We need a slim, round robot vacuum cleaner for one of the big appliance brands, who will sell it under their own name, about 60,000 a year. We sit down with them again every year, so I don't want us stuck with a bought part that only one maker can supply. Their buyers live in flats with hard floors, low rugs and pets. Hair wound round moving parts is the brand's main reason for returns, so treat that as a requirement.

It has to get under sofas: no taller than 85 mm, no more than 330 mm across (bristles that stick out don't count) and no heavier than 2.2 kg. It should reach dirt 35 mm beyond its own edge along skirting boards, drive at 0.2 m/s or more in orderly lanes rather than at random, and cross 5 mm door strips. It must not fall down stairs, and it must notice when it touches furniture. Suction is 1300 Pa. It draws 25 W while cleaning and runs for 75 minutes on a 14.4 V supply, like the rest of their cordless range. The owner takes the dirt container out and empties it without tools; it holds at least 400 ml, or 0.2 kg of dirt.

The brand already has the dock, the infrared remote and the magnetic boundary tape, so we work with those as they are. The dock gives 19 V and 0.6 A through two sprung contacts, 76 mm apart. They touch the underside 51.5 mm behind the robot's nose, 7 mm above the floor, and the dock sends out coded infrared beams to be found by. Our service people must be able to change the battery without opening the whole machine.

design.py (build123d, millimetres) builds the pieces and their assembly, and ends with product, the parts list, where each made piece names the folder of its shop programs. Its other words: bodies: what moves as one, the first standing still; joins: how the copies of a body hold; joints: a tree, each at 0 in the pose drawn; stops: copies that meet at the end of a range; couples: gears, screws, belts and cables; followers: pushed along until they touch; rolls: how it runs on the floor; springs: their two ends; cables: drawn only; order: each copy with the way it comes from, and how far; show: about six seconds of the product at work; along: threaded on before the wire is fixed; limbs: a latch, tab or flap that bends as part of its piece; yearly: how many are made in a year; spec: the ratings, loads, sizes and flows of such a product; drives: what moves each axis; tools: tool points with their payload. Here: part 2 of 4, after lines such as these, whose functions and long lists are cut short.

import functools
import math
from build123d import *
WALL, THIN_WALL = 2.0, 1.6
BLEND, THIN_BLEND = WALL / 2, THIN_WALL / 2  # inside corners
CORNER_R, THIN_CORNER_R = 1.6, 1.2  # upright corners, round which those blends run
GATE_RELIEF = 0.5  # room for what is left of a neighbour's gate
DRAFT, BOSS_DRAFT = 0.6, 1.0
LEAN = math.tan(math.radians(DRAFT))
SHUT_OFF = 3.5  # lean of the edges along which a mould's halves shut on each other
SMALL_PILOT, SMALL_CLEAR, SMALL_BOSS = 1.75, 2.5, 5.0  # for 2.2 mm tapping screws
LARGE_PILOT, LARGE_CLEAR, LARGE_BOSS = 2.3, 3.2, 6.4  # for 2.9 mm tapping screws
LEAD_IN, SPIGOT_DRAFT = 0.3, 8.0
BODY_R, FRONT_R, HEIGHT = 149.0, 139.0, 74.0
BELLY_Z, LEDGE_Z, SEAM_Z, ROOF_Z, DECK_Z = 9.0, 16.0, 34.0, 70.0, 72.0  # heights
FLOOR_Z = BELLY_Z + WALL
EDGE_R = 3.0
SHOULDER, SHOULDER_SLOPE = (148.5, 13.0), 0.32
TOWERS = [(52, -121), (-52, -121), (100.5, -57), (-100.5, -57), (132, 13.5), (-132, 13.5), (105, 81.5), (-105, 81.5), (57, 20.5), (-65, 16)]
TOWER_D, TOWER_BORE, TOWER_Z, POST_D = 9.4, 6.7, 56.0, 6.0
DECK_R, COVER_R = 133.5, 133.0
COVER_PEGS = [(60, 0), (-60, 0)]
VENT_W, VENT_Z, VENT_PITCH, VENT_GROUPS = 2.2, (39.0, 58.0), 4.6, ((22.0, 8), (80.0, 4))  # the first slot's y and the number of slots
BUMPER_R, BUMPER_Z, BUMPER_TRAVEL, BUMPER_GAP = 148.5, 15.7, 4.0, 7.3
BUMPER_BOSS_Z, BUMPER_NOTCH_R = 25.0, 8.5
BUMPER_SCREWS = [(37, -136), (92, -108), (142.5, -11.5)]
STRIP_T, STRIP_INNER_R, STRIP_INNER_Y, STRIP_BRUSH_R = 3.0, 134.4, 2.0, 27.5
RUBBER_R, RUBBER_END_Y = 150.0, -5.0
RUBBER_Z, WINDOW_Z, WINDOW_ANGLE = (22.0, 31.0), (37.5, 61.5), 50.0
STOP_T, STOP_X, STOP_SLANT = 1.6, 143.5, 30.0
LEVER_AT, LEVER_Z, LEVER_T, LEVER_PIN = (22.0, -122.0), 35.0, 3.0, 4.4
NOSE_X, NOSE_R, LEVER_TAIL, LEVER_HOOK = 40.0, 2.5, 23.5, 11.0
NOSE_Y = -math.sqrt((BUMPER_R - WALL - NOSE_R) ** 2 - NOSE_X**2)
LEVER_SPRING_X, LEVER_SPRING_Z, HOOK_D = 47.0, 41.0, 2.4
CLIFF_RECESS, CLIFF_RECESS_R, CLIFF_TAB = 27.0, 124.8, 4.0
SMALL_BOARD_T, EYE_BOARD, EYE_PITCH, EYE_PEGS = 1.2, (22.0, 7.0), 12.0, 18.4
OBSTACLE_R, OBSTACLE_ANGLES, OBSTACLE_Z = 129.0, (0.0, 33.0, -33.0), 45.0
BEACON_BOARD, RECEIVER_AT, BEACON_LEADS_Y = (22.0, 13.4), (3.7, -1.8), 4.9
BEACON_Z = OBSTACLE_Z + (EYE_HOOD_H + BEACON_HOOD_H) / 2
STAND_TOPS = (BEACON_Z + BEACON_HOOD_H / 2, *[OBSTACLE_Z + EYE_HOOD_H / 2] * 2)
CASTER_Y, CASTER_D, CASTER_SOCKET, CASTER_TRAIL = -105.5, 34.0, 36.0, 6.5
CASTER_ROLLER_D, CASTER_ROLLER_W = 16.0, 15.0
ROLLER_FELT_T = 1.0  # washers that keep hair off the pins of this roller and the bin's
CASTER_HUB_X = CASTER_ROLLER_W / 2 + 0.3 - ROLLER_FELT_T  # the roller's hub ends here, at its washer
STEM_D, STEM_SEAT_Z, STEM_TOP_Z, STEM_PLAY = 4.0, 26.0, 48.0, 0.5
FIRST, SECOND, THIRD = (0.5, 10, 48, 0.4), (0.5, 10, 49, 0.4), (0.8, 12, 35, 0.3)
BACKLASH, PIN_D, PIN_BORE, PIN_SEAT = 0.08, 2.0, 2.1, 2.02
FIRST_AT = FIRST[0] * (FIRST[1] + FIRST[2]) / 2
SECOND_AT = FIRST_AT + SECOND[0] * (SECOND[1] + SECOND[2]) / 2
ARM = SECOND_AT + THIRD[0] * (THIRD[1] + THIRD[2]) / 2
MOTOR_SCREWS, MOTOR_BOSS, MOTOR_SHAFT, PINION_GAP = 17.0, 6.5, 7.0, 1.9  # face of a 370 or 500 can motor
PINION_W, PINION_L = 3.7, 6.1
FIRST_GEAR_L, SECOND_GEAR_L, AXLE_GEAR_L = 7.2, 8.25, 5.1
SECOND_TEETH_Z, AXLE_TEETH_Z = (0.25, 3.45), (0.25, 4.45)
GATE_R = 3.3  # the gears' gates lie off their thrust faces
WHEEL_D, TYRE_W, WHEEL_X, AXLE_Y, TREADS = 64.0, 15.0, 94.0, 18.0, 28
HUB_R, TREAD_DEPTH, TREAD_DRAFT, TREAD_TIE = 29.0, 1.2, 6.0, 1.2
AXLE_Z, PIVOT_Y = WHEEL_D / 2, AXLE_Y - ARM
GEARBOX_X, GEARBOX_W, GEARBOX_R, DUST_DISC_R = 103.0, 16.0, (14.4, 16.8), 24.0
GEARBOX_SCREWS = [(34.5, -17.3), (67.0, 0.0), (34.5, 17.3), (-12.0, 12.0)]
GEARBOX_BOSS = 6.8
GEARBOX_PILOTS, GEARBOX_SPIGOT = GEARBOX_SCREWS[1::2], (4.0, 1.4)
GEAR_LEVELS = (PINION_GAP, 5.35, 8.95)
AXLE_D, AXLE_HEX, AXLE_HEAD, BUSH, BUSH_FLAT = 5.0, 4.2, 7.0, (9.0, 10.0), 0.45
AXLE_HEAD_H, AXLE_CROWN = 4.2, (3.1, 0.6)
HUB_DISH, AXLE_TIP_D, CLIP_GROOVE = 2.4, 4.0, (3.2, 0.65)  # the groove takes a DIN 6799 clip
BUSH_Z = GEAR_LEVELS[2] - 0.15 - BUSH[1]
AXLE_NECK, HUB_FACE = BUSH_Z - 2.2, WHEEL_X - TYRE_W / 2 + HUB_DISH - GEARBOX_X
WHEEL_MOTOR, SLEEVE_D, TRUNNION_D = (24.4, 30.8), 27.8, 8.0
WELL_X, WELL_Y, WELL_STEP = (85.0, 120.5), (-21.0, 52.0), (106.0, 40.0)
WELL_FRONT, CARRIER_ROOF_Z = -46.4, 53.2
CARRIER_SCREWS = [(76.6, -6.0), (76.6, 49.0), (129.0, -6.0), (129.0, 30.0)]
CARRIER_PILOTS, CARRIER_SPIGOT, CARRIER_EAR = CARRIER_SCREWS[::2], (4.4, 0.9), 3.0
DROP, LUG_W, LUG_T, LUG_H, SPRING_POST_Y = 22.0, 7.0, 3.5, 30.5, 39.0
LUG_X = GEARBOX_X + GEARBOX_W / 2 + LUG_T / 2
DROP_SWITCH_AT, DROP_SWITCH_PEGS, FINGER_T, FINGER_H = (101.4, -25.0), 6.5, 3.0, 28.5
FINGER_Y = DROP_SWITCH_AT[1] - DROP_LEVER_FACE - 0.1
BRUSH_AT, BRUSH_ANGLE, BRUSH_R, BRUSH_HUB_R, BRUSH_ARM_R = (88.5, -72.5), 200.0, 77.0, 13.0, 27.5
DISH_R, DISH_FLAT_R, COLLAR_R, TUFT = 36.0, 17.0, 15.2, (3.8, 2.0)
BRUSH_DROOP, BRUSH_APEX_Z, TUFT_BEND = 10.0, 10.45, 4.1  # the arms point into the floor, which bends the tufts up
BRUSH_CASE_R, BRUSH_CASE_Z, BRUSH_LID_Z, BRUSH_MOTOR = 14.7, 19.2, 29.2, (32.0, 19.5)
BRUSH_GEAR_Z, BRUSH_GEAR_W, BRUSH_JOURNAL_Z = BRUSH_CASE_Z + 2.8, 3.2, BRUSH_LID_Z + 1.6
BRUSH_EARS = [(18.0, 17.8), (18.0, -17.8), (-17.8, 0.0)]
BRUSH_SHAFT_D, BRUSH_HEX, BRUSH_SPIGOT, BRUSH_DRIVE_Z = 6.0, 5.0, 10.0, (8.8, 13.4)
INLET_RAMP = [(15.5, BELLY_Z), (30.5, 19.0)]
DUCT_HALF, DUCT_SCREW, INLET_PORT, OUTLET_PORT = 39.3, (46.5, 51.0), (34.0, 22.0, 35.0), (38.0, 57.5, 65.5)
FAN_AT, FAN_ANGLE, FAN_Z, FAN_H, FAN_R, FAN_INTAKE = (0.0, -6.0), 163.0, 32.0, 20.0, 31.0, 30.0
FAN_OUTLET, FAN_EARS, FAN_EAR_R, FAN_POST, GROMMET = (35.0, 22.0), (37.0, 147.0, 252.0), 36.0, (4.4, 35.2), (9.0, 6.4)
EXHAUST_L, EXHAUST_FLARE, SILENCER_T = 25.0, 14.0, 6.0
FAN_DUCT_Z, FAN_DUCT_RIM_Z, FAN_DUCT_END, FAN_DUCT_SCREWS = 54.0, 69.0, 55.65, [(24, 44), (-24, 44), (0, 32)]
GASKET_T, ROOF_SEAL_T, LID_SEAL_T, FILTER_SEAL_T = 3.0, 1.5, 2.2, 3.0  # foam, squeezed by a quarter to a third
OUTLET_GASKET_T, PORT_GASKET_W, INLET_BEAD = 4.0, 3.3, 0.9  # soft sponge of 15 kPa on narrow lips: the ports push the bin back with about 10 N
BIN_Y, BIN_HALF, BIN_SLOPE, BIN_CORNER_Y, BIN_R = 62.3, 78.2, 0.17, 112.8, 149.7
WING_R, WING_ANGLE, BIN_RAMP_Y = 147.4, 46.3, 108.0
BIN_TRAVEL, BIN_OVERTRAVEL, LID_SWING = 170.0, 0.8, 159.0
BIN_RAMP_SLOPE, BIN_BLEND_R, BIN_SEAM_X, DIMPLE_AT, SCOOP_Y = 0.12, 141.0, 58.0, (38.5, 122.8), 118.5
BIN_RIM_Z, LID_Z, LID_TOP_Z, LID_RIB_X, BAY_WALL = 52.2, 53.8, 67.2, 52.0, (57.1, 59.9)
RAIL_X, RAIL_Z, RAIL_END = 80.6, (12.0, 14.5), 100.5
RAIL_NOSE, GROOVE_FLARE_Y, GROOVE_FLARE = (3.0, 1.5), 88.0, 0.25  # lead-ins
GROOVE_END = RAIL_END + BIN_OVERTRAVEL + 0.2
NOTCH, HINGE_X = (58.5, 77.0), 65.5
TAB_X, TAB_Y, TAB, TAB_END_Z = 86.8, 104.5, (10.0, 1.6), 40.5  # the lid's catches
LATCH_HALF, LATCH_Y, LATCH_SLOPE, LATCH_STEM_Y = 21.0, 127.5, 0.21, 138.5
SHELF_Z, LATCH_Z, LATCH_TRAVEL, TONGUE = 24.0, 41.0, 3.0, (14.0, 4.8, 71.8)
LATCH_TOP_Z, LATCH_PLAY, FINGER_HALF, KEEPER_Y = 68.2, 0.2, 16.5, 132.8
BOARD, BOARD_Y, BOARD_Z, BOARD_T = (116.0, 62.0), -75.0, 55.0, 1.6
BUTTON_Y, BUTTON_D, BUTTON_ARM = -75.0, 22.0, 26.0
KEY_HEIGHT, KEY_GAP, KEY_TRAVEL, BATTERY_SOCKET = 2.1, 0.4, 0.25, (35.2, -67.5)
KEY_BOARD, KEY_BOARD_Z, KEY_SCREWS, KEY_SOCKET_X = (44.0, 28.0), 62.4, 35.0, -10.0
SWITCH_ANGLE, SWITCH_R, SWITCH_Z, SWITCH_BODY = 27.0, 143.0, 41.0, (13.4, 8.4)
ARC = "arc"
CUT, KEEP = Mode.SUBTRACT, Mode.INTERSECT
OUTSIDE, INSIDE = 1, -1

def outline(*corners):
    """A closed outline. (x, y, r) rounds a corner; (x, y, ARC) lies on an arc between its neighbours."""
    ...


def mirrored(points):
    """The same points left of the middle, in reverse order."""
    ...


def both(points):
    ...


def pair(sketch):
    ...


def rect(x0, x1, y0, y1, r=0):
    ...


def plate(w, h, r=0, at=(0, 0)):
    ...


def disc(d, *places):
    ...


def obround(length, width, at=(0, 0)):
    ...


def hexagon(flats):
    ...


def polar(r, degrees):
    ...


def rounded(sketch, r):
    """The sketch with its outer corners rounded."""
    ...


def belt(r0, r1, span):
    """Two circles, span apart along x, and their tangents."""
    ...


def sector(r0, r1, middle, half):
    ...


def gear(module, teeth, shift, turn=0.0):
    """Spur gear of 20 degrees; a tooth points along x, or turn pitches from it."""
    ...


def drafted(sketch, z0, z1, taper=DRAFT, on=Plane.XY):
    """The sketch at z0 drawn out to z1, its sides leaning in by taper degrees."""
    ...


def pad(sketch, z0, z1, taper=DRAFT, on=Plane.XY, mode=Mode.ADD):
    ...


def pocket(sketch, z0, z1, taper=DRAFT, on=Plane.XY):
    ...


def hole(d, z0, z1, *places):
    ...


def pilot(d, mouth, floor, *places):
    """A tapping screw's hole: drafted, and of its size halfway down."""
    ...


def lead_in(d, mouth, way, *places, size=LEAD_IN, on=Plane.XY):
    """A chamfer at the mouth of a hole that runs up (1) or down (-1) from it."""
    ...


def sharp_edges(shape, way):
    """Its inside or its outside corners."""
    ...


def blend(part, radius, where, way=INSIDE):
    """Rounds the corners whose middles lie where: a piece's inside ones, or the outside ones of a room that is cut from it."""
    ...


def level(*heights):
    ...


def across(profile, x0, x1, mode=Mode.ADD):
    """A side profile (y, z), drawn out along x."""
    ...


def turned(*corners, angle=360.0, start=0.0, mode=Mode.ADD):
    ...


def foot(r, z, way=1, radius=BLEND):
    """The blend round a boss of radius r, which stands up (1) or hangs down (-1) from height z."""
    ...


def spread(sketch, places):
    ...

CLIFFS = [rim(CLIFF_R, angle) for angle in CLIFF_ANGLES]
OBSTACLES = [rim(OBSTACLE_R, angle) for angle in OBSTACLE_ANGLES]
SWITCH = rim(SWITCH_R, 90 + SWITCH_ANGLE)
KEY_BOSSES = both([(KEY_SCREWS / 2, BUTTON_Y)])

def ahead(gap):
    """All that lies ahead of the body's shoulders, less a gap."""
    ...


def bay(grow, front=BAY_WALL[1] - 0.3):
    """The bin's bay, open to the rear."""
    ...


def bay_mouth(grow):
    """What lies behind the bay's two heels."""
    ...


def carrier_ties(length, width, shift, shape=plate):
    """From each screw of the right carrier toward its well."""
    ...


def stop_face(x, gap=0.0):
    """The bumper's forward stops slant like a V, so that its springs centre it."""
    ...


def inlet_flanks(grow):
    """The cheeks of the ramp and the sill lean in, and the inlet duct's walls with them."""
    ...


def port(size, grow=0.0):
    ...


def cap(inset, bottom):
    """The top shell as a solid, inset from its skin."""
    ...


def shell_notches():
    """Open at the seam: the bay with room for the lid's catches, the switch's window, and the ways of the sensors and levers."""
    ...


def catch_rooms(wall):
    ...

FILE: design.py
def vent_slots():
    """The exhaust's grille in the right flank, closed all round."""
    (z0, z1), places = VENT_Z, [first + k * VENT_PITCH for first, count in VENT_GROUPS for k in range(count)]
    return [drafted(plate(VENT_W, z1 - z0, 0.8, (y, (z0 + z1) / 2)), math.sqrt((BODY_R - WALL) ** 2 - y * y) - 2, math.sqrt(BODY_R**2 - y * y) + 2, -DRAFT, Plane.YZ)[0] for y in places]


def roof_ribs():
    ribs = pair(rect(47.4, 48.6, -121, BAY_WALL[0] - 2) + rect(75.4, 76.6, -106, BAY_WALL[0] - 2) + rect(48, 76, 9.4, 10.6))
    return ribs + pair(rect(48, 100, -57.6, -56.4)) + rect(-76, 76, -34.6, -33.4) + rect(-72, 72, -110.6, -109.4)


@functools.cache
def make_top_shell():
    root = POST_D / 2 + (ROOF_Z - TOWER_Z) * LEAN
    with BuildPart() as part:
        add(cap(0, SEAM_Z))
        blend(part, BLEND, lambda p: 0 < p.Y < SHOULDER[1] and p.Z < ROOF_Z - 5)
        with BuildPart(mode=CUT) as room:
            add(cap(WALL, SEAM_Z - 1))
            blend(room, THIN_BLEND, lambda p: p.Z > SEAM_Z, OUTSIDE)
        with BuildPart() as fittings:
            pad(disc(2 * BODY_R + 100), ROOF_Z, DECK_Z, 0)
            pad(bay(3.2, BAY_WALL[1] + 0.2) + catch_rooms(WALL) + bay_mouth(4.4), ROOF_Z + 0.5, SEAM_Z)  # side walls of the bay
            pad(disc(POST_D, *TOWERS[:2]), TOWER_Z, ROOF_Z + 0.5, -DRAFT)  # under the bumper's step
            pad(disc(SMALL_BOSS, *FAN_DUCT_SCREWS), FAN_DUCT_Z + 1.8, ROOF_Z + 0.5, -DRAFT)
            pad(disc(SMALL_BOSS, *KEY_BOSSES), KEY_BOARD_Z + SMALL_BOARD_T, ROOF_Z + 0.5, -DRAFT)
            pad(spread(rect(-8, 8, 0, 1.4), [SWITCH]), SWITCH_Z + SWITCH_BODY[1] / 2 + 0.05, ROOF_Z + 0.5, -DRAFT)
            blend(fittings, THIN_BLEND, lambda p: abs(p.X) > BIN_HALF or p.Y < BAY_WALL[0])
            pad(disc(2.5, *both([(5, BUTTON_Y - BUTTON_ARM)])), ROOF_Z - 3, ROOF_Z + 0.5, 0)
            pad(pair(plate(1.2, 6, 0, (DROP_SWITCH_AT[0] - DROP_SWITCH_PEGS / 2, DROP_SWITCH_AT[1] - 1.7))), CARRIER_ROOF_Z + THIN_WALL + 5.9, ROOF_Z + 0.5, -DRAFT)
            pad(roof_ribs(), ROOF_Z - 4, ROOF_Z + 0.5, -DRAFT)
            for top, place in zip(STAND_TOPS, OBSTACLES):
                pad(plate(1.2, 6).moved(place), top + 0.1, ROOF_Z + 0.5, -DRAFT)
            add(cap(WALL / 2, SEAM_Z - 2), mode=KEEP)
        with Locations(*TOWERS[2:]):
            turned((0, TOWER_Z), (POST_D / 2, TOWER_Z), (root, ROOF_Z, THIN_BLEND), (root + 1, ROOF_Z), (root + 1, ROOF_Z + 0.5), (0, ROOF_Z + 0.5))
        blend(part, THIN_BLEND, lambda p: BIN_HALF < abs(p.X) < 100 and p.Y > TAB_Y and SEAM_Z + 5 < p.Z < ROOF_Z - 5)
        add(shell_notches(), mode=CUT)
        add(vent_slots() + [slot.mirror(Plane.YZ) for slot in vent_slots()], mode=CUT)
        for x in (LID_RIB_X, -LID_RIB_X):  # guides that keep the bin down on its rails
            across(outline((BIN_Y + 2, ROOF_Z + 0.5), (BIN_Y + 2, LID_TOP_Z + 0.2), (LATCH_Y - 5, LID_TOP_Z + 0.2), (LATCH_Y + 6, ROOF_Z), (LATCH_Y + 6, ROOF_Z + 0.5)), x - 0.6, x + 0.6)
        pilot(LARGE_PILOT, TOWER_Z, ROOF_Z, *TOWERS)
        pilot(SMALL_PILOT, FAN_DUCT_Z, ROOF_Z, *FAN_DUCT_SCREWS)
        pilot(SMALL_PILOT, KEY_BOARD_Z, ROOF_Z, *KEY_BOSSES)
        hole(BUTTON_D + 0.8, ROOF_Z, DECK_Z, (0, BUTTON_Y))
        hole(4.2, ROOF_Z, DECK_Z, *COVER_PEGS)
        pocket(rect(-TONGUE[0] / 2 - 0.6, TONGUE[0] / 2 + 0.6, KEEPER_Y - TONGUE[1] - BIN_OVERTRAVEL, KEEPER_Y, 0.5), ROOF_Z, DECK_Z, 0)
    return part.part


def make_top_cover():
    with BuildPart() as part:
        turned((0, DECK_Z), (COVER_R, DECK_Z), (COVER_R - 0.05, HEIGHT, 1.4), (0, HEIGHT))
        pad(disc(4, *COVER_PEGS), DECK_Z, ROOF_Z + 0.2, 2)
        pocket(disc(10), DECK_Z, DECK_Z + GATE_RELIEF, 45)  # over the shell's sprue
        hole(BUTTON_D + 0.6, DECK_Z, HEIGHT, (0, BUTTON_Y))
    return part.part


def make_button():
    r, low, tip = BUTTON_D / 2, ROOF_Z - 1.2, KEY_BOARD_Z + SMALL_BOARD_T + KEY_HEIGHT + KEY_GAP
    with BuildPart() as part:  # a cap on a springy arm
        turned((0, HEIGHT), (r - 0.05, HEIGHT, 0.6), (r, ROOF_Z), (r + 1.4, ROOF_Z), (r + 1.4, low), (r - 1.4, low), (r - 1.5, HEIGHT - 1.5), (1.3, HEIGHT - 1.5), (1.2, tip), (0, tip))
        pad(rect(-2.5, 2.5, -BUTTON_ARM, -r) + obround(16, 6, (0, -BUTTON_ARM)), low, ROOF_Z, 0)
        hole(2.6, low, ROOF_Z, *both([(5, -BUTTON_ARM)]))
    return part.part


# Bumper


def bumper_eyes():
    low, high = OBSTACLE_Z - 5.3, BEACON_Z + RECEIVER_AT[1] + 5
    return rect(-19, 19, low, high, 2) + pair(plate(22, 2 * (OBSTACLE_Z - low), 2, (polar(BUMPER_R - 1, OBSTACLE_ANGLES[1])[1], OBSTACLE_Z)))


@functools.cache
def make_bumper():
    inner, bosses = BUMPER_R - WALL, both(BUMPER_SCREWS)
    webs = [Rot(0, 0, math.degrees(math.atan2(y, x))) for x, y in bosses]
    with BuildPart() as part:
        turned((inner - 0.12, BUMPER_BOSS_Z + 1), (inner, BUMPER_BOSS_Z + 1), (inner, ROOF_Z - 0.2, BLEND), (DECK_R + BUMPER_TRAVEL + 0.2, ROOF_Z), (DECK_R + BUMPER_TRAVEL + 0.2, DECK_Z),
               (BUMPER_R, DECK_Z - 0.3, EDGE_R), (BUMPER_R, BUMPER_Z), (inner, BUMPER_Z), start=90)
        pad(ahead(BUMPER_GAP), 0, HEIGHT, 0, mode=KEEP)
        with BuildPart(mode=CUT) as room:  # draft under the ends of the flange
            across(outline((-60, ROOF_Z - 0.25), (15, ROOF_Z + 0.55), (15, ROOF_Z - 2), (-60, ROOF_Z - 2)), -inner, inner)
            pad(disc(2 * inner - 0.3), ROOF_Z - 3, HEIGHT, 0, mode=KEEP)
            blend(room, BLEND, lambda p: abs(p.X) > DECK_R and p.Z > ROOF_Z - 0.3, OUTSIDE)
        pad(disc(SMALL_BOSS, *bosses), BUMPER_BOSS_Z, BUMPER_Z)
        pad(spread(rect(143.2, inner + 0.5, -0.8, 0.8), webs), BUMPER_BOSS_Z, BUMPER_Z)
        pilot(SMALL_PILOT, BUMPER_Z, BUMPER_BOSS_Z - 1.5, *bosses)
        with BuildPart(mode=CUT):  # seat of the window and the sensors' openings
            turned((BUMPER_R - 0.8, WINDOW_Z[0]), (BUMPER_R + 3, WINDOW_Z[0]), (BUMPER_R + 3, WINDOW_Z[1]), (BUMPER_R - 0.8, WINDOW_Z[1]), angle=120, start=210)
            half = polar(BUMPER_R, WINDOW_ANGLE)[1]
            pad(rect(-half - 0.5, half + 0.5, -160, 0), 0, HEIGHT, 0, mode=KEEP)
        pocket(bumper_eyes(), 100, 160, 0, Plane.XZ)
    return part.part


def make_bumper_window():
    z0, z1 = WINDOW_Z[0] + 0.15, WINDOW_Z[1] - 0.15
    with BuildPart() as part:
        turned((BUMPER_R - 0.8, z0), (BUMPER_R + 0.8, z0), (BUMPER_R + 0.8, z1), (BUMPER_R - 0.8, z1), angle=2 * WINDOW_ANGLE, start=270 - WINDOW_ANGLE)
    return part.part


def make_bumper_rubber():
    (z0, z1), short = RUBBER_Z, math.degrees(math.asin(-RUBBER_END_Y / RUBBER_R))
    with BuildPart() as part:
        turned((BUMPER_R, z0), (RUBBER_R, z0 + 0.4, 0.6), (RUBBER_R, z1 - 0.4, 0.6), (BUMPER_R, z1), angle=180 - 2 * short, start=180 + short)
    return part.part


def make_bumper_strip():
    low, screws = BUMPER_Z - STRIP_T, both(BUMPER_SCREWS)
    ring = (disc(2 * BUMPER_R) & ahead(BUMPER_GAP)) - disc(2 * STRIP_INNER_R, (0, STRIP_INNER_Y))
    with BuildPart() as part:
        pad(ring - disc(2 * STRIP_BRUSH_R, *both([BRUSH_AT])), low, BUMPER_Z, 0)
        clearing = spread(plate(CLIFF_RECESS + 1, 20, 6.5, (0, 4.5)), CLIFFS)
        pocket(clearing, low, BUMPER_Z, 0)
        pocket(clearing, low + 1.5, low - 0.2, -62)
        pocket(disc(2 * STRIP_BRUSH_R - 0.4, *both([BRUSH_AT])), low + 1.5, low - 0.2, -50)
        hole(4.6, low, low + 1.8, *screws)
        hole(SMALL_CLEAR, low, BUMPER_Z, *screws)
        inner, outer = FRONT_R + 1.5, STOP_X + 1
        pad(pair(outline(stop_face(inner, 0.03), stop_face(outer, 0.03), stop_face(outer, 2.8), stop_face(inner, 2.8))), BUMPER_Z, BUMPER_Z + 6)  # hooks
    return part.part


def make_right_lever():
    nose = (NOSE_X - LEVER_AT[0], NOSE_Y - LEVER_AT[1])
    arm = belt(4, NOSE_R, math.hypot(*nose)).moved(Rot(0, 0, math.degrees(math.atan2(nose[1], nose[0]))))
    with BuildPart() as part:  # nose on the bumper, flag in the optical switch
        pad(arm + rect(-2.5, 2.5, 0, LEVER_TAIL + 0.8), 0, LEVER_T, 0)
        pad(plate(5, 1.6, 0, (0, LEVER_TAIL)), LEVER_T, BOARD_Z - LEVER_Z - 5)
        pad(disc(HOOK_D, (0, LEVER_HOOK)), LEVER_SPRING_Z - LEVER_Z + 3, LEVER_T, -DRAFT)
        hole(LEVER_PIN + 0.3, 0, LEVER_T)
    return part.part


def make_left_lever():
    with BuildPart() as part:
        add(make_right_lever())
        mirror(about=Plane.YZ, mode=Mode.REPLACE)
    return part.part


# Caster


def caster_shell(inset, top):
    """Round above, and drawn back to an oval round the roller below."""
    with BuildPart() as part:
        with BuildSketch(Plane.XY.offset(4.5 + inset)):
            with Locations((0, CASTER_TRAIL + 0.3 - inset / 2)):
                Ellipse(13.2 - inset * 0.6, 9.8 - inset * 0.5)
        with BuildSketch(Plane.XY.offset(11 + inset)):
            Circle(CASTER_D / 2 - inset)
        loft()
        pad(disc(CASTER_D - 2 * inset), 11 + inset, top, -DRAFT)
    return part.part


def roller_room(grow):
    w, r = CASTER_ROLLER_W / 2 + 0.3 + grow, CASTER_ROLLER_D / 2 + 0.5 + grow
    return outline((w, CASTER_TRAIL - r + 2.4), (w, CASTER_TRAIL + r - 2.4), (0, CASTER_TRAIL + r, ARC), (-w, CASTER_TRAIL + r - 2.4), (-w, CASTER_TRAIL - r + 2.4), (0, CASTER_TRAIL - r, ARC))


def pin_slot(y, z, d, mouth):
    """A keyhole into which a pin snaps from below."""
    return disc(d, (y, z)) + outline((y - 0.42 * d, z), (y - 0.42 * d, z - 0.6 * d), (y - 0.6 * d, mouth), (y + 0.6 * d, mouth), (y + 0.42 * d, z - 0.6 * d), (y + 0.42 * d, z))


def make_caster_body():
    top, roof = 21.0, CASTER_ROLLER_D + 0.6
    with BuildPart() as part:
        add(caster_shell(0, top))
        for x, w in ((0, 1.2), (7, 1), (-7, 1)):  # ribs of the prow
            front, rear = -math.sqrt((CASTER_D / 2 - 0.6) ** 2 - x * x), CASTER_TRAIL + 0.3 - 9.8 * math.sqrt(1 - (x / 13.2) ** 2)
            across(outline((front, 11.5), (front, 10.2), (rear - 1, 4.5), (rear + 0.5, 4.5), (rear + 0.5, 7)), x - w / 2, x + w / 2)
        with BuildPart(mode=CUT) as room:  # coring
            add(caster_shell(1.7, top + 1))
            fillet(room.edges().group_by(Axis.Z)[2], CORNER_R)
            pocket(roller_room(1.6) + rect(-9.4, 9.4, CASTER_TRAIL, 20), 5, roof + 1.6)
            pocket(plate(CASTER_D, 4.8, 0, (0, CASTER_TRAIL)), 5, CASTER_ROLLER_D / 2 + 2.4)
            pocket(disc(2 * STEM_D), 5, top + 2)
            blend(room, THIN_BLEND, level(roof + 1.6), OUTSIDE)
        pad(disc(2 * STEM_D), roof, STEM_SEAT_Z - 1)
        with BuildPart(mode=CUT) as room:
            pad(roller_room(0), 4, roof)
            blend(room, THIN_BLEND, lambda p: p.Z > 5, OUTSIDE)
        across(pin_slot(CASTER_TRAIL, CASTER_ROLLER_D / 2, PIN_D, 4), -11.1, 11.1, CUT)
        hole(STEM_D - 0.06, STEM_SEAT_Z, roof + 1.4)
        lead_in(STEM_D, STEM_SEAT_Z - 1, -1)
    return part.part


def make_caster_roller():
    r, w = CASTER_ROLLER_D / 2, CASTER_ROLLER_W / 2
    with BuildPart() as part:
        turned((1.1, -CASTER_HUB_X), (2.3, -CASTER_HUB_X), (2.45, -1), (r - 3.85, -1), (r - 3.7, 0.3 - w), (r - 2.5, 0.3 - w), (r, 0, ARC),
               (r - 2.5, w - 0.3), (r - 3.7, w - 0.3), (r - 3.85, 1), (2.45, 1), (2.3, CASTER_HUB_X), (1.1, CASTER_HUB_X))
    return part.part


def stem_profile():
    r, low, top = STEM_D / 2, CASTER_ROLLER_D + 2.6, STEM_TOP_Z + STEM_PLAY + 2.1
    return [(0, low), (r - 0.3, low), (r, low + 0.4), (r, STEM_SEAT_Z - 1), (3.2, STEM_SEAT_Z - 1), (3.2, STEM_SEAT_Z), (r, STEM_SEAT_Z), (r, top - 0.4), (r - 0.3, top), (0, top)]


def make_caster_stem():
    with BuildPart() as part:  # knurled below its collar
        turned(*stem_profile())
        pocket(disc(6) - disc(CLIP_GROOVE[0]), STEM_TOP_Z + STEM_PLAY, STEM_TOP_Z + STEM_PLAY + CLIP_GROOVE[1], 0)
    return part.part


# Gears, shared by the wheel and brush drives


def make_pinion():
    module, teeth, _, shift = FIRST
    with BuildPart() as part:  # its blind bore stops on the end of the motor's shaft
        pad(gear(module, teeth, shift), 0, PINION_W, 0)
        pad(disc(3.9), PINION_W, PINION_L, 2)
        hole(PIN_D - 0.06, 0, MOTOR_SHAFT - PINION_GAP)
        lead_in(PIN_D - 0.06, 0, 1)
    return part.part


def gear_bore(length):
    hole(PIN_BORE, 0, length)
    lead_in(PIN_BORE, 0, 1)
    lead_in(PIN_BORE, length, -1)


def gate_groove(at):
    """The first gear's gate turns in it."""
    return disc(2 * GATE_R + 3, at) - disc(4.4, at)


def make_first_gear():
    with BuildPart() as part:
        pad(gear(FIRST[0], FIRST[2], -FIRST[3], 0.5), 0.3, 3.3, 0)
        pocket(disc(19), 0.3, 1.6, 2)
        pad(disc(5) + disc(2.2, (GATE_R, 0)), 0, 2, 0)  # the hub, and a pip for the gate
        pad(gear(SECOND[0], SECOND[1], SECOND[3]), 3.3, FIRST_GEAR_L, 0)
        gear_bore(FIRST_GEAR_L)
    return part.part


def make_second_gear():
    with BuildPart() as part:
        pad(gear(SECOND[0], SECOND[2], -SECOND[3]), *SECOND_TEETH_Z, 0)
        pocket(disc(19.5), SECOND_TEETH_Z[0], 1.65, 2)
        pad(disc(5), 0, 2, 0)
        pad(gear(THIRD[0], THIRD[1], THIRD[3]), SECOND_TEETH_Z[1], SECOND_GEAR_L, 0)
        gear_bore(SECOND_GEAR_L)
    return part.part


def make_axle_gear():
    with BuildPart() as part:
        pad(gear(THIRD[0], THIRD[2], -THIRD[3]), *AXLE_TEETH_Z, 0)
        pocket(disc(21.5), AXLE_TEETH_Z[1], 2.25, 2)
        pad(disc(10.8), 0, 1, 0)
        pad(disc(11.4), 1, AXLE_GEAR_L, 0)
        pocket(hexagon(AXLE_HEAD - 0.04), 0, AXLE_HEAD_H, 0)  # it stops on the axle's head
        pocket(hexagon(AXLE_HEAD + 0.7), 0, 0.4, 45)
        hole(AXLE_D, 0, AXLE_GEAR_L)  # an anvil backs the axle here while the wheel is pressed on
    return part.part


def make_brush_gear():
    (z0, z1), low = BRUSH_DRIVE_Z, BRUSH_GEAR_Z
    with BuildPart() as part:  # with its shaft, and a hexagon for the brush
        pad(gear(SECOND[0], SECOND[2], -SECOND[3], 0.5), low, low + BRUSH_GEAR_W, 0)
        pocket(disc(19.5), low + BRUSH_GEAR_W, low + 1.8, 2)
        pad(disc(9), low, low - 0.3, 0)
        pad(disc(BRUSH_SHAFT_D), low, z1, 0.5)
        pad(hexagon(BRUSH_HEX), z1, z0, 0.5)
        pad(disc(4), low + 1, BRUSH_JOURNAL_Z, 0.5)
        pocket(disc(SMALL_PILOT + 0.1), z0, low + BRUSH_GEAR_W)
    return part.part


# Wheel modules: x along the arm from its pivot, z outboard from the motor's face


def gearbox_plan(inset):
    return belt(GEARBOX_R[0] - inset, GEARBOX_R[1] - inset, ARM)


def gearbox_bosses(d):
    """The front one is tied to the wall."""
    u, v = GEARBOX_SCREWS[3]
    return disc(d, *GEARBOX_SCREWS[:3]) + obround(d + 6, d, (math.hypot(u, v) - 3, 0)).moved(Rot(0, 0, math.degrees(math.atan2(v, u))))


def bush_plan(press=0.0):
    """A flat keys the bush; the axle's head keeps it in its seat."""
    d = BUSH[0] - press
    return disc(d) - rect(BUSH_FLAT - d / 2 - 2, BUSH_FLAT - d / 2, -d, d)


def drop_finger():
    """It stands upright, against the drop switch's lever, when the wheel hangs."""
    face = FINGER_Y - PIVOT_Y
    return outline((face, 12), (face, FINGER_H, 0.8), (face - 3.5, FINGER_H, 0.8), (face - 4.5, 19.5), (face - 7, 15.5), (face - 7, 10.5)).moved(Rot(0, 0, DROP))


def motor_face(z0, z1, screw, at=0.0):
    hole(MOTOR_BOSS + 0.2, z0, z1, (at, 0))
    hole(screw + 0.2, z0, z1, (at, MOTOR_SCREWS / 2), (at, -MOTOR_SCREWS / 2))


@functools.cache
def make_right_gear_case():
    split, bore, shoulder = GEARBOX_W / 2, WHEEL_MOTOR[0] / 2 + 0.15, WELL_X[0] + 0.7 - GEARBOX_X
    with BuildPart() as part:
        pad(gearbox_plan(0), 0, split)
        pad(gearbox_bosses(SMALL_BOSS + 0.2), 0, split)
        pad(disc(GEARBOX_SPIGOT[0], *GEARBOX_PILOTS), split, split + GEARBOX_SPIGOT[1], SPIGOT_DRAFT)  # they locate the cover
        pad(drop_finger(), 0, FINGER_T)
        pad(disc(2 * DUST_DISC_R, (ARM, 0)), 0, -1.1, 0)
        pocket(gearbox_plan(THIN_WALL), split, THIN_WALL)
        turned((bore, 0), (GEARBOX_R[0] + 0.4, 0), (GEARBOX_R[0] + 0.2, shoulder), (SLEEVE_D / 2, shoulder), (SLEEVE_D / 2 - 0.05, shoulder - 3), (bore + 0.2, shoulder - 3))  # motor sleeve and pivot
        blend(part, THIN_BLEND, lambda p: level(0)(p) and p.length < bore + 0.1)
        with BuildPart():
            add(foot(GEARBOX_R[0] + 0.35, 0, -1, THIN_BLEND))
            pad(rect(6, ARM, -20, 20), 0, -1, mode=KEEP)
        pad(disc(4.4, (SECOND_AT, 0)), 1, GEAR_LEVELS[1] - 0.15, BOSS_DRAFT)  # inside
        pad(disc(BUSH[0] + 2.8, (ARM, 0)), 0, GEAR_LEVELS[2] - 0.3)
        pad(disc(BUSH[0] + 2.8, (ARM, 0)), 0, AXLE_NECK + 0.2, BOSS_DRAFT)
        blend(part, THIN_BLEND, level(THIN_WALL, -1.1))
        pad(disc(4.4, (FIRST_AT, 0)), 0, GEAR_LEVELS[0] - 0.1, 0)
        pad(disc(4.2, (FIRST_AT, 0)), 0, -1.1, 0)
        pocket(gate_groove((FIRST_AT, 0)), THIN_WALL, THIN_WALL - GATE_RELIEF, 0)
        hole(AXLE_D + 0.5, AXLE_NECK, 0, (ARM, 0))
        pocket(bush_plan(0.08).moved(Pos(ARM, 0)), BUSH_Z, split + 1, 0)
        pocket(bush_plan(0.08).moved(Pos(ARM, 0)), BUSH_Z + 2.6, split + 1, -DRAFT)
        hole(PIN_SEAT, 0, split, (FIRST_AT, 0))
        pocket(disc(PIN_SEAT, (SECOND_AT, 0)), 1, split, -BOSS_DRAFT)
        lead_in(PIN_SEAT, GEAR_LEVELS[0] - 0.1, -1, (FIRST_AT, 0))
        lead_in(PIN_SEAT, GEAR_LEVELS[1] - 0.15, -1, (SECOND_AT, 0))
        pocket(bush_plan(-0.8).moved(Pos(ARM, 0)), GEAR_LEVELS[2] - 0.25, GEAR_LEVELS[2] - 0.7, 45)
        pilot(SMALL_PILOT, split + GEARBOX_SPIGOT[1], 1.2, *GEARBOX_SCREWS)
        motor_face(0, THIN_WALL, 3)
    return part.part


@functools.cache
def make_right_gear_cover():
    split, top, inside = GEARBOX_W / 2, GEARBOX_W, GEARBOX_W - THIN_WALL
    shoulder = WELL_X[1] + 0.1 - GEARBOX_X
    with BuildPart() as part:
        pad(gearbox_plan(0.08), split, top - 1)
        pad(gearbox_plan(0.08 + (top - 1 - split) * LEAN), top - 1, top, 45)
        pad(gearbox_bosses(GEARBOX_BOSS) & rect(-30, GEARBOX_SCREWS[1][0] + 3.1, -30, 30), split, top - 0.4)
        lug = outline((-LUG_W / 2, 12), (LUG_W + 3.5, 12), (LUG_W / 2, 20.5), (LUG_W / 2, LUG_H + 3.5, 1), (-LUG_W / 2, LUG_H + 3.5, 1))
        pad(lug, split, split + LUG_T)  # takes the spring and stops the arm
        turned((0, top), (5.6, top), (5.5, shoulder), (TRUNNION_D / 2, shoulder), (TRUNNION_D / 2 - 0.05, shoulder + 2.6), (TRUNNION_D / 2 - 0.4, shoulder + 3), (0, shoulder + 3))
        pocket(gearbox_plan(THIN_WALL), split, inside)
        blend(part, THIN_BLEND, level(inside))
        pad(disc(4, (FIRST_AT, 0)), GEAR_LEVELS[0] + FIRST_GEAR_L + 0.15, inside + 0.5, -BOSS_DRAFT)  # inside
        pad(disc(4.4, (SECOND_AT, 0)), GEAR_LEVELS[1] + SECOND_GEAR_L + 0.15, inside + 0.5, 0)
        pad(disc(11, (ARM, 0)), GEAR_LEVELS[2] + AXLE_GEAR_L + 0.15, inside + 0.5, 0)
        hole(2 * GATE_R + 2, split, inside + GATE_RELIEF, (ARM, 0))
        pocket(disc(PIN_SEAT, (FIRST_AT, 0)), 14.2, split, -DRAFT)
        hole(PIN_SEAT, split, 15.1, (SECOND_AT, 0))
        lead_in(PIN_SEAT, GEAR_LEVELS[0] + FIRST_GEAR_L + 0.15, 1, (FIRST_AT, 0), size=0.5)
        lead_in(PIN_SEAT, GEAR_LEVELS[1] + SECOND_GEAR_L + 0.15, 1, (SECOND_AT, 0))
        pocket(disc(GEARBOX_SPIGOT[0] + 0.1, *GEARBOX_PILOTS), split, split + GEARBOX_SPIGOT[1] + 0.2, SPIGOT_DRAFT)
        pocket(disc(4.6), inside, shoulder + 1.4, BOSS_DRAFT)
        pocket(disc(4.4, *GEARBOX_SCREWS), split + 4, top + 1, -BOSS_DRAFT)
        pocket(disc(SMALL_CLEAR - 0.1, *GEARBOX_SCREWS, (0.6, LUG_H)), split, split + 5, -BOSS_DRAFT)
    return part.part


def make_left_gear_case():
    with BuildPart() as part:
        add(make_right_gear_case())
        mirror(about=Plane.XZ, mode=Mode.REPLACE)
    return part.part


def make_left_gear_cover():
    with BuildPart() as part:
        add(make_right_gear_cover())
        mirror(about=Plane.XZ, mode=Mode.REPLACE)
    return part.part


def make_bush():
    with BuildPart() as part:  # oiled bronze
        pad(bush_plan() - disc(AXLE_D + 0.02), 0, BUSH[1], 0)
    return part.part


def make_axle():
    neck, head, (groove, width) = AXLE_NECK, GEAR_LEVELS[2], CLIP_GROOVE
    top, (crown, fall), rim_r = head + AXLE_HEAD_H, AXLE_CROWN, AXLE_HEAD / math.sqrt(3) + 0.1
    with BuildPart() as part:  # hexagons key the hub and the gear
        pad(disc(AXLE_TIP_D), HUB_FACE - 2, HUB_FACE + 0.4, 0)
        pocket(disc(AXLE_D) - disc(groove), HUB_FACE - 0.05 - width, HUB_FACE - 0.05, 0)
        pad(hexagon(AXLE_HEX), HUB_FACE + 0.4, neck, 0)
        pad(disc(AXLE_D - 0.04), neck, head, 0)
        pad(hexagon(AXLE_HEAD), head, top, 0)
        turned((crown, top), (rim_r, top - fall), (rim_r, top), mode=CUT)
    return part.part


def hub_rim():
    """Crowned, so that the tyre can't walk off."""
    return [(HUB_R - 0.2, -TYRE_W / 2), (HUB_R + 0.1, 0), (HUB_R - 0.2, TYRE_W / 2)]


@functools.cache
def make_wheel_hub():
    w, web = TYRE_W / 2, 1.8
    face, neck = HUB_DISH - w, AXLE_NECK + GEARBOX_X - WHEEL_X
    with BuildPart() as part:  # a ribbed cup, open toward the gearbox and dished for the clip
        turned((0, -w), *hub_rim(), (HUB_R - 1.6, w), (HUB_R - 1.8, web - w, BLEND), (12.8, web - w), (8.8, face + web), (4.4, face + web), (4.3, neck), (0, neck))
        pad(spread(rect(3.5, HUB_R - 1, -0.5, 0.5), [Rot(0, 0, 60 * k) for k in range(6)]), w - 5, 1 - w, -DRAFT)
        turned((0, -w), (12.2, -w), (8.2, face), (0, face), mode=CUT)
        pocket(hexagon(AXLE_HEX - 0.06), face, face + 3, 0)
        pocket(hexagon(AXLE_HEX - 0.06), face + 3, w, -DRAFT)
        pocket(hexagon(AXLE_HEX + 1), neck, neck - 0.5, 45)
    return part.part


def make_tyre():
    w, r, pitch = TYRE_W / 2, WHEEL_D / 2, 360 / TREADS
    chevron = outline((0, 3.2), (3.1, 1.3), (3.1, -3.2), (0, -1.3), (-3.1, -3.2), (-3.1, 1.3))
    shoulders = pair(outline((4, 3.2), (w + 0.2, 1.3), (w + 0.2, -3.2), (4, -1.3)))
    with BuildPart() as part:
        with BuildPart():
            for blocks, stagger in ((chevron, 0), (shoulders, 0.5)):
                with Locations(*[Rot(0, 0, (k + stagger) * pitch) for k in range(TREADS)]):
                    pad(blocks, r - TREAD_DEPTH - 0.6, r + 0.3, TREAD_DRAFT, Plane((0, 0, 0), x_dir=(0, 0, 1), z_dir=(1, 0, 0)))
            turned((0, -w), (r - 0.5, -w), (r, 0.8 - w), (r, w - 0.8), (r - 0.5, w), (0, w), mode=KEEP)
        turned(*hub_rim(), (r - TREAD_DEPTH, w), (r - TREAD_DEPTH, -w))
        turned((r - TREAD_DEPTH - 0.2, -TREAD_TIE / 2), (r - TREAD_DEPTH / 2, -TREAD_TIE / 2), (r - TREAD_DEPTH / 2, TREAD_TIE / 2), (r - TREAD_DEPTH - 0.2, TREAD_TIE / 2))  # a low rib links the chevrons
    return part.part

@functools.cache
def carrier_hull(inset, bottom, edge_r=0):
    """A mudguard over the tyre, and a lower roof over the gearbox."""
    r, roof, grow = WHEEL_D / 2 + 3.9 - inset, CARRIER_ROOF_Z + THIN_WALL - inset, 1.95 - inset
    inboard, flank = WELL_X[0] - grow, WHEEL_X + TYRE_W / 2 + 3.9 - inset
    with BuildPart() as part:
        with BuildPart() as guard:
            across(outline((AXLE_Y - r, bottom), (AXLE_Y, AXLE_Z + r, ARC), (AXLE_Y + r, bottom)), inboard - 1, flank + 1)
            pad(rect(inboard, flank, -70, 70), bottom, ROOF_Z, mode=KEEP)
            if edge_r:
                blend(guard, edge_r, lambda p: p.Z > bottom + 0.1, OUTSIDE)
        with BuildPart() as low:
            pad(rect(inboard, WELL_X[1] + grow, WELL_FRONT - grow, WELL_STEP[1] + 1.3 + grow, THIN_CORNER_R), bottom, roof)
            if edge_r:
                blend(low, edge_r, level(roof), OUTSIDE)
    return part.part


def lug_slot():
    """Its rear end stops the arm when the wheel hangs."""
    a = math.radians(DROP)
    rear = PIVOT_Y + (CARRIER_ROOF_Z + THIN_WALL - AXLE_Z) * math.tan(a) + LUG_W / 2 / math.cos(a)
    return rect(LUG_X - LUG_T / 2 - 0.8, LUG_X + LUG_T / 2 + 0.8, PIVOT_Y - LUG_W / 2 - 0.6, rear)


@functools.cache
def make_right_carrier():
    roof, (u, v) = CARRIER_ROOF_Z + THIN_WALL, GEARBOX_SCREWS[2]
    with BuildPart() as part:
        add(carrier_hull(0, AXLE_Z))
        fillet(sharp_edges(part.part, INSIDE), THIN_BLEND)
        pad(carrier_ties(15, 7.4, 3.8, obround), AXLE_Z, AXLE_Z + CARRIER_EAR, 0)
        blend(part, THIN_BLEND, level(AXLE_Z + CARRIER_EAR))
        add(carrier_hull(THIN_WALL, AXLE_Z - 0.5, THIN_BLEND), mode=CUT)
        pad(plate(4, 5, 0, (LUG_X + 1, PIVOT_Y + u)), AXLE_Z + v + GEARBOX_BOSS / 2, roof - 0.5, 0)  # the arm rides on this stop
        pad(rect(WHEEL_X + TYRE_W / 2 + 2.8, WELL_X[1] + 1.2, PIVOT_Y + u - 0.7, PIVOT_Y + u + 0.7), roof + 1.4, roof - 0.5, -DRAFT)  # low enough for the spring to pass when the wheel hangs
        pad(disc(4.6, (LUG_X, SPRING_POST_Y)), AXLE_Z + LUG_H + 3.2, roof - 0.5, -DRAFT)
        blend(part, THIN_BLEND, lambda p: math.dist(p, (LUG_X, SPRING_POST_Y, roof)) < 3)
        pad(disc(1.9, *[(DROP_SWITCH_AT[0] - DROP_SWITCH_PEGS * k, DROP_SWITCH_AT[1]) for k in (0, 1)]), roof + 5.5, roof - 0.5, -DRAFT)
        pocket(lug_slot() + rect(GEARBOX_X - 0.8, GEARBOX_X + FINGER_T + 0.8, WELL_FRONT + 0.8, FINGER_Y + 0.4), CARRIER_ROOF_Z - 0.1, roof + 1, 0)
        pilot(SMALL_PILOT, AXLE_Z + LUG_H + 3.2, roof - 0.4, (LUG_X, SPRING_POST_Y))
        hole(LARGE_CLEAR, AXLE_Z, AXLE_Z + CARRIER_EAR, *CARRIER_SCREWS)
        pocket(disc(CARRIER_SPIGOT[0] + 0.15, *CARRIER_PILOTS), AXLE_Z, AXLE_Z + CARRIER_SPIGOT[1] + 0.15, SPIGOT_DRAFT)
        across(disc(SLEEVE_D + 0.3, (PIVOT_Y, AXLE_Z)), WELL_X[0] - 3, WELL_X[0] + 1, CUT)
        across(disc(TRUNNION_D + 0.3, (PIVOT_Y, AXLE_Z)), WELL_X[1] - 1, WELL_X[1] + 3, CUT)
    return part.part


def make_left_carrier():
    with BuildPart() as part:
        add(make_right_carrier())
        mirror(about=Plane.YZ, mode=Mode.REPLACE)
    return part.part


# Brush drives: x from the brush toward its motor


def brush_plan(inset):
    return obround(SECOND_AT + 2 * (BRUSH_CASE_R - inset), 2 * (BRUSH_CASE_R - inset), (SECOND_AT / 2, 0))


def brush_flange():
    return brush_plan(0) + disc(6.8, *BRUSH_EARS) + rect(15, 21, -17.8, 17.8) + rect(-17.8, 0, -3, 3)


def make_brush_case():
    floor, pin = BRUSH_CASE_Z + 2.2, (SECOND_AT - FIRST_AT, 0)
    with BuildPart() as part:
        pad(brush_plan(0), BRUSH_LID_Z, BRUSH_CASE_Z, BOSS_DRAFT)
        pad(brush_flange(), BRUSH_LID_Z, BRUSH_LID_Z - 1.8, BOSS_DRAFT)
        pad(disc(BRUSH_SPIGOT), BRUSH_CASE_Z, BRUSH_DRIVE_Z[1] + 1)
        pocket(brush_plan(1.5), BRUSH_LID_Z, floor)
        pad(disc(9) + disc(4, pin), floor - 0.5, floor + 0.2, 0)
        pocket(disc(BRUSH_SHAFT_D + 0.2), floor + 1, BRUSH_DRIVE_Z[1], 0.5)
        hole(PIN_SEAT, BRUSH_CASE_Z + 1.1, floor + 1, pin)
        lead_in(PIN_SEAT, floor + 0.2, -1, pin)
        hole(SMALL_CLEAR, BRUSH_LID_Z - 2, BRUSH_LID_Z, *BRUSH_EARS)
    return part.part


def make_brush_lid():
    top, pin = BRUSH_LID_Z + WALL, (SECOND_AT - FIRST_AT, 0)
    with BuildPart() as part:  # carries the motor
        pad(brush_flange(), BRUSH_LID_Z, top, 0)
        pad((brush_plan(1.6) - brush_plan(2.7)) - rect(4, 40, -20, 20), BRUSH_LID_Z, BRUSH_LID_Z - 1.2, 0)
        pad(disc(4.4, pin), BRUSH_LID_Z, BRUSH_LID_Z - 0.2, 0)
        pad(disc(7), top, top + 1.4, 0)
        hole(4.05, BRUSH_LID_Z, BRUSH_JOURNAL_Z + 0.3)
        hole(2.2, BRUSH_LID_Z, BRUSH_JOURNAL_Z + 0.3 + GATE_RELIEF)
        pocket(gate_groove(pin), BRUSH_LID_Z, BRUSH_LID_Z + GATE_RELIEF, 0)
        hole(PIN_SEAT, BRUSH_LID_Z - 1, top - 0.8, pin)
        lead_in(PIN_SEAT, BRUSH_LID_Z - 0.2, 1, pin)
        lead_in(4.05, BRUSH_LID_Z, 1)
        hole(SMALL_CLEAR, BRUSH_LID_Z, top, *BRUSH_EARS)
        motor_face(BRUSH_LID_Z, top, 2.5, SECOND_AT)
    return part.part


def arm_planes():
    """One for each arm: z runs out along it."""
    droop = math.radians(BRUSH_DROOP)
    return [Plane((0, 0, BRUSH_APEX_Z), x_dir=(*polar(1, a + 90), 0), z_dir=(*polar(math.cos(droop), a), -math.sin(droop))) for a in (0, 120, 240)]


def free_tuft():
    return drafted(plate(*TUFT, 0.6), BRUSH_ARM_R - 6, BRUSH_R + 0.3, 0)[0]


def make_tuft():
    with BuildPart() as part:  # as the floor bends it
        with BuildLine() as path:
            root = Line((0, 0, BRUSH_ARM_R - 6), (0, 0, BRUSH_ARM_R))
            TangentArc(root @ 1, (0, TUFT_BEND, BRUSH_R + 0.3), tangent=root % 1)
        sweep(plate(*TUFT, 0.6).moved(Pos(root @ 0)), path.wire())
    return part.part


def make_brush():
    (z0, z1), r, low = BRUSH_DRIVE_Z, BRUSH_HUB_R, 5.6
    with BuildPart() as part:
        turned((0, low), (6.2, low), (10, 6.4, ARC), (r, 8.5), (r - 0.1, LEDGE_Z - 1.2), (0, LEDGE_Z - 1.2))
        lug = belt(8, 3.6, 13.8).moved(Rot(0, 0, 180))
        pad(lug, 8.5, 6.6, 25)
        pad(lug, 8.5, 10, 5)
        pad(spread(rect(r - 1, r + 0.7, -0.5, 0.5), [Rot(0, 0, a) for a in (60, 300)]), 8.5, LEDGE_Z - 1.2)
        with BuildPart():  # sleeves round the tufts' roots
            for plane in arm_planes():
                pad(plate(6, 4.2, 0.9), BRUSH_ARM_R + 1, BRUSH_ARM_R - 9, 1.5, plane)
            pad(disc(2 * BRUSH_ARM_R - 0.8) - disc(2 * BRUSH_ARM_R - 16.6), 0, LEDGE_Z, 0, mode=KEEP)
        for plane in arm_planes():
            pad(plate(4.6, 3, 0.6), 9, BRUSH_ARM_R - 7, 0, plane)
            add(free_tuft().moved(plane.location), mode=CUT)
        turned((4.4, z0), (r - 4, z0), (r - 1.7, z0 + 1.4), (r - 1.6, LEDGE_Z), (0, LEDGE_Z), (0, z1), (4.3, z1), mode=CUT)
        pocket(hexagon(BRUSH_HEX + 0.1), z1, z0, 0.5)
        pocket(disc(7.3), low, z0 - 1.3, 3)
        hole(SMALL_CLEAR, low, z0)
    return part.part


def make_felt_washer():
    with BuildPart() as part:
        pad(disc(13) - disc(BRUSH_SHAFT_D), 0, 1.1, 0)
    return part.part


def make_roller_felt():
    with BuildPart() as part:  # between a roller's end and the cheek beside it
        pad(disc(5) - disc(PIN_BORE), 0, ROLLER_FELT_T, 0)
    return part.part


# Air path


def duct_room():
    (y0, z0), (y1, z1) = INLET_RAMP
    roof = INLET_PORT[2]
    with BuildPart() as part:
        across(outline((y0 - 2.1, z0 + 1.1), (y1, z1 + 2.5), (44, 29, ARC), (BAY_WALL[0] + 4, roof + 1.6), (BAY_WALL[0] + 6, z0 + 1.1)), -45, 45)
        add(inlet_flanks(0.4), mode=KEEP)
    return part.part


def make_inlet_duct():
    ears, roof = both([DUCT_SCREW]), INLET_PORT[2]
    with BuildPart() as part:
        across(outline((26, FLOOR_Z), (26, 20.6), (44, 31, ARC), (BAY_WALL[0] + 4, roof + 3.6), (BAY_WALL[0] + 4, FLOOR_Z)), -45, 45)
        pad(rect(-50, 50, 27, BAY_WALL[0] - 0.05), FLOOR_Z, roof + 4, mode=KEEP)
        add(inlet_flanks(2.2), mode=KEEP)
        pad(pair(plate(11, 8.6, 2.5, (DUCT_SCREW[0] - 1.2, DUCT_SCREW[1]))), FLOOR_Z, FLOOR_Z + 6.6)
        add(duct_room(), mode=CUT)
        pocket(disc(SMALL_BOSS + 0.4, *ears), FLOOR_Z, FLOOR_Z + 5)
        hole(SMALL_CLEAR, FLOOR_Z, FLOOR_Z + 8, *ears)
    return part.part


def fan_duct_plan(inset, rear):
    r, half = FAN_INTAKE / 2 + 6.5 - inset, OUTLET_PORT[0] + 3 - inset
    x, y = polar(r, -30)
    return outline((x, FAN_AT[1] + y), (half, 44), (half, rear), (-half, rear), (-half, 44), (-x, FAN_AT[1] + y), (0, FAN_AT[1] - r, ARC))


def fan_duct_room():
    with BuildPart() as part:
        pad(rounded(fan_duct_plan(THIN_WALL, FAN_DUCT_END + 8), 4), FAN_DUCT_RIM_Z + 1, FAN_DUCT_Z + 1.8, SHUT_OFF)
        blend(part, THIN_BLEND, level(FAN_DUCT_Z + 1.8), OUTSIDE)
    return part.part


def make_fan_duct():
    with BuildPart() as part:  # a tray; the top shell is its roof
        pad(fan_duct_plan(0, FAN_DUCT_END), FAN_DUCT_RIM_Z, FAN_DUCT_Z)
        add(fan_duct_room(), mode=CUT)
        hole(FAN_INTAKE, FAN_DUCT_Z - 1, FAN_DUCT_Z + 3, FAN_AT)
        hole(SMALL_CLEAR, FAN_DUCT_Z - 1, FAN_DUCT_Z + 3, *FAN_DUCT_SCREWS)
    return part.part


def make_roof_seal():
    with BuildPart() as part:  # lies on the tray's rim and on the bay's wall
        pad(fan_duct_plan(-0.6, BAY_WALL[1] - 0.7) - fan_duct_plan(2.4, FAN_DUCT_END - 0.75), 0, ROOF_SEAL_T, 0)
    return part.part


def make_duct_gasket():
    half, sill, _ = OUTLET_PORT
    with BuildPart() as part:  # between the tray's end and the bay's wall
        pad(rect(-half - 4.5, half + 4.5, FAN_DUCT_Z - 1, FAN_DUCT_RIM_Z) - rect(-half - 0.2, half + 0.2, sill - 0.2, HEIGHT, 1), 0, GASKET_T, 0)
    return part.part


def exhaust_section(grow, flare=0.0):
    return plate(FAN_OUTLET[1] + flare + 2 * grow, FAN_H + 2 * grow, max(grow + 0.3, 0.4), (flare / 2, 0))


def exhaust(grow):
    """Along z from the blower's outlet: it widens to one side, then runs straight round the silencer."""
    knee = EXHAUST_L - SILENCER_T
    with BuildPart() as part:
        loft([exhaust_section(grow), exhaust_section(grow + 0.25, EXHAUST_FLARE).moved(Pos(0, 0, knee))])
        pad(exhaust_section(grow + 0.25, EXHAUST_FLARE), knee, EXHAUST_L, -DRAFT)
    return part.part


def make_exhaust_duct():
    with BuildPart() as part:
        add(exhaust(1.5))
        pad(exhaust_section(1.5), 0, -4)
        add(exhaust(-0.25), mode=CUT)
        pocket(exhaust_section(0.1), -4, 0)
    return part.part


def make_silencer():
    with BuildPart() as part:  # open-cell foam, cut larger than its seat
        pad(exhaust_section(0.5, EXHAUST_FLARE), 0, SILENCER_T, 0)
    return part.part


def make_fan_gasket():
    with BuildPart() as part:
        pad(disc(FAN_INTAKE + 11) - disc(FAN_INTAKE + 1), 0, GASKET_T, 0)
    return part.part


def make_inlet_gasket():
    with BuildPart() as part:
        pad(port(INLET_PORT, PORT_GASKET_W + 0.2) - port(INLET_PORT, 0.2), 0, GASKET_T, 0)
    return part.part


def make_outlet_gasket():
    with BuildPart() as part:
        pad(port(OUTLET_PORT, PORT_GASKET_W + 0.2) - port(OUTLET_PORT, 0.2), 0, OUTLET_GASKET_T, 0)
    return part.part


# Bin


def bin_side(y, inset=0.0):
    return BIN_HALF - inset + (y - BIN_Y) * BIN_SLOPE


def bin_plan(inset):
    r, y = BIN_R - inset, BIN_CORNER_Y + 0.8 * inset
    heel = (bin_side(y, inset) + 6 - 2.1 * inset, y + (6 - 2.1 * inset) * 10 / 24)
    edge = [(bin_side(BIN_Y + inset, inset), BIN_Y + inset), (bin_side(y, inset), y), heel, (heel[0], 160)]
    return outline(*edge, *mirrored(edge)) & disc(2 * r)


def wings():
    return sector(WING_R, BIN_R, 90, WING_ANGLE)


def hinge_notches(grow, wall=0.0):
    """The front corners, where the lid is hinged; wall keeps the bin's side standing."""
    x, y = NOTCH[0] - grow, NOTCH[1] + grow
    outer = [(bin_side(y, wall), y), (bin_side(55, wall), 55)] if wall else [(100, y), (100, 55)]
    return pair(outline((x, 55), (x, y, 1 + grow), *outer))


def latch_plan(grow, r):
    edge = [(LATCH_HALF + grow, LATCH_Y - grow, max(1.5 + grow, 1.4)), (LATCH_HALF + grow + (160 - LATCH_Y + grow) * LATCH_SLOPE, 160)]
    return outline(*edge, *mirrored(edge)) & disc(2 * r)


def dirt_room(inset):
    return bin_plan(inset) - hinge_notches(inset) - latch_plan(1.8 if inset >= 1.8 else inset, 165)


def ramp_plane(lift=0.0):
    """The bin's floor rises toward the tail."""
    return Plane((0, 0, BELLY_Z + lift - BIN_RAMP_Y * BIN_RAMP_SLOPE), x_dir=(1, 0, 0), z_dir=(0, -BIN_RAMP_SLOPE, 1))


def bin_ramp(lift):
    """All that lies under that ramp and its blend into the rear wall."""
    with BuildPart() as part:
        turned((0, 0), (BIN_BLEND_R, 0), (BIN_BLEND_R + 6, 1.2, ARC), (BIN_BLEND_R + 11, 4), (170, 4), (170, -25), (0, -25), angle=150, start=15)
    return part.part.moved(ramp_plane(lift).location)


def rail_groove():
    """Its side profile: the mouth flares, so that the bin finds its rails."""
    (z0, z1), front = RAIL_Z, 72
    flare = (GROOVE_FLARE_Y - front) * GROOVE_FLARE
    return outline((front, z0 - 0.4 - flare / 3), (GROOVE_FLARE_Y, z0 - 0.4), (GROOVE_END, z0 - 0.4), (GROOVE_END, z1), (GROOVE_FLARE_Y, z1), (front, z1 + flare))


def finger_opening():
    return drafted(rect(-FINGER_HALF, FINGER_HALF, 144, 175), LATCH_Z - LATCH_TRAVEL, LID_TOP_Z, -SHUT_OFF)


def lengthwise(profile, y, width, mode=Mode.ADD):
    """A front profile (x, z) and its mirror image, drawn out about y."""
    pad(pair(profile), -y - width / 2, -y + width / 2, 0, Plane.XZ, mode)
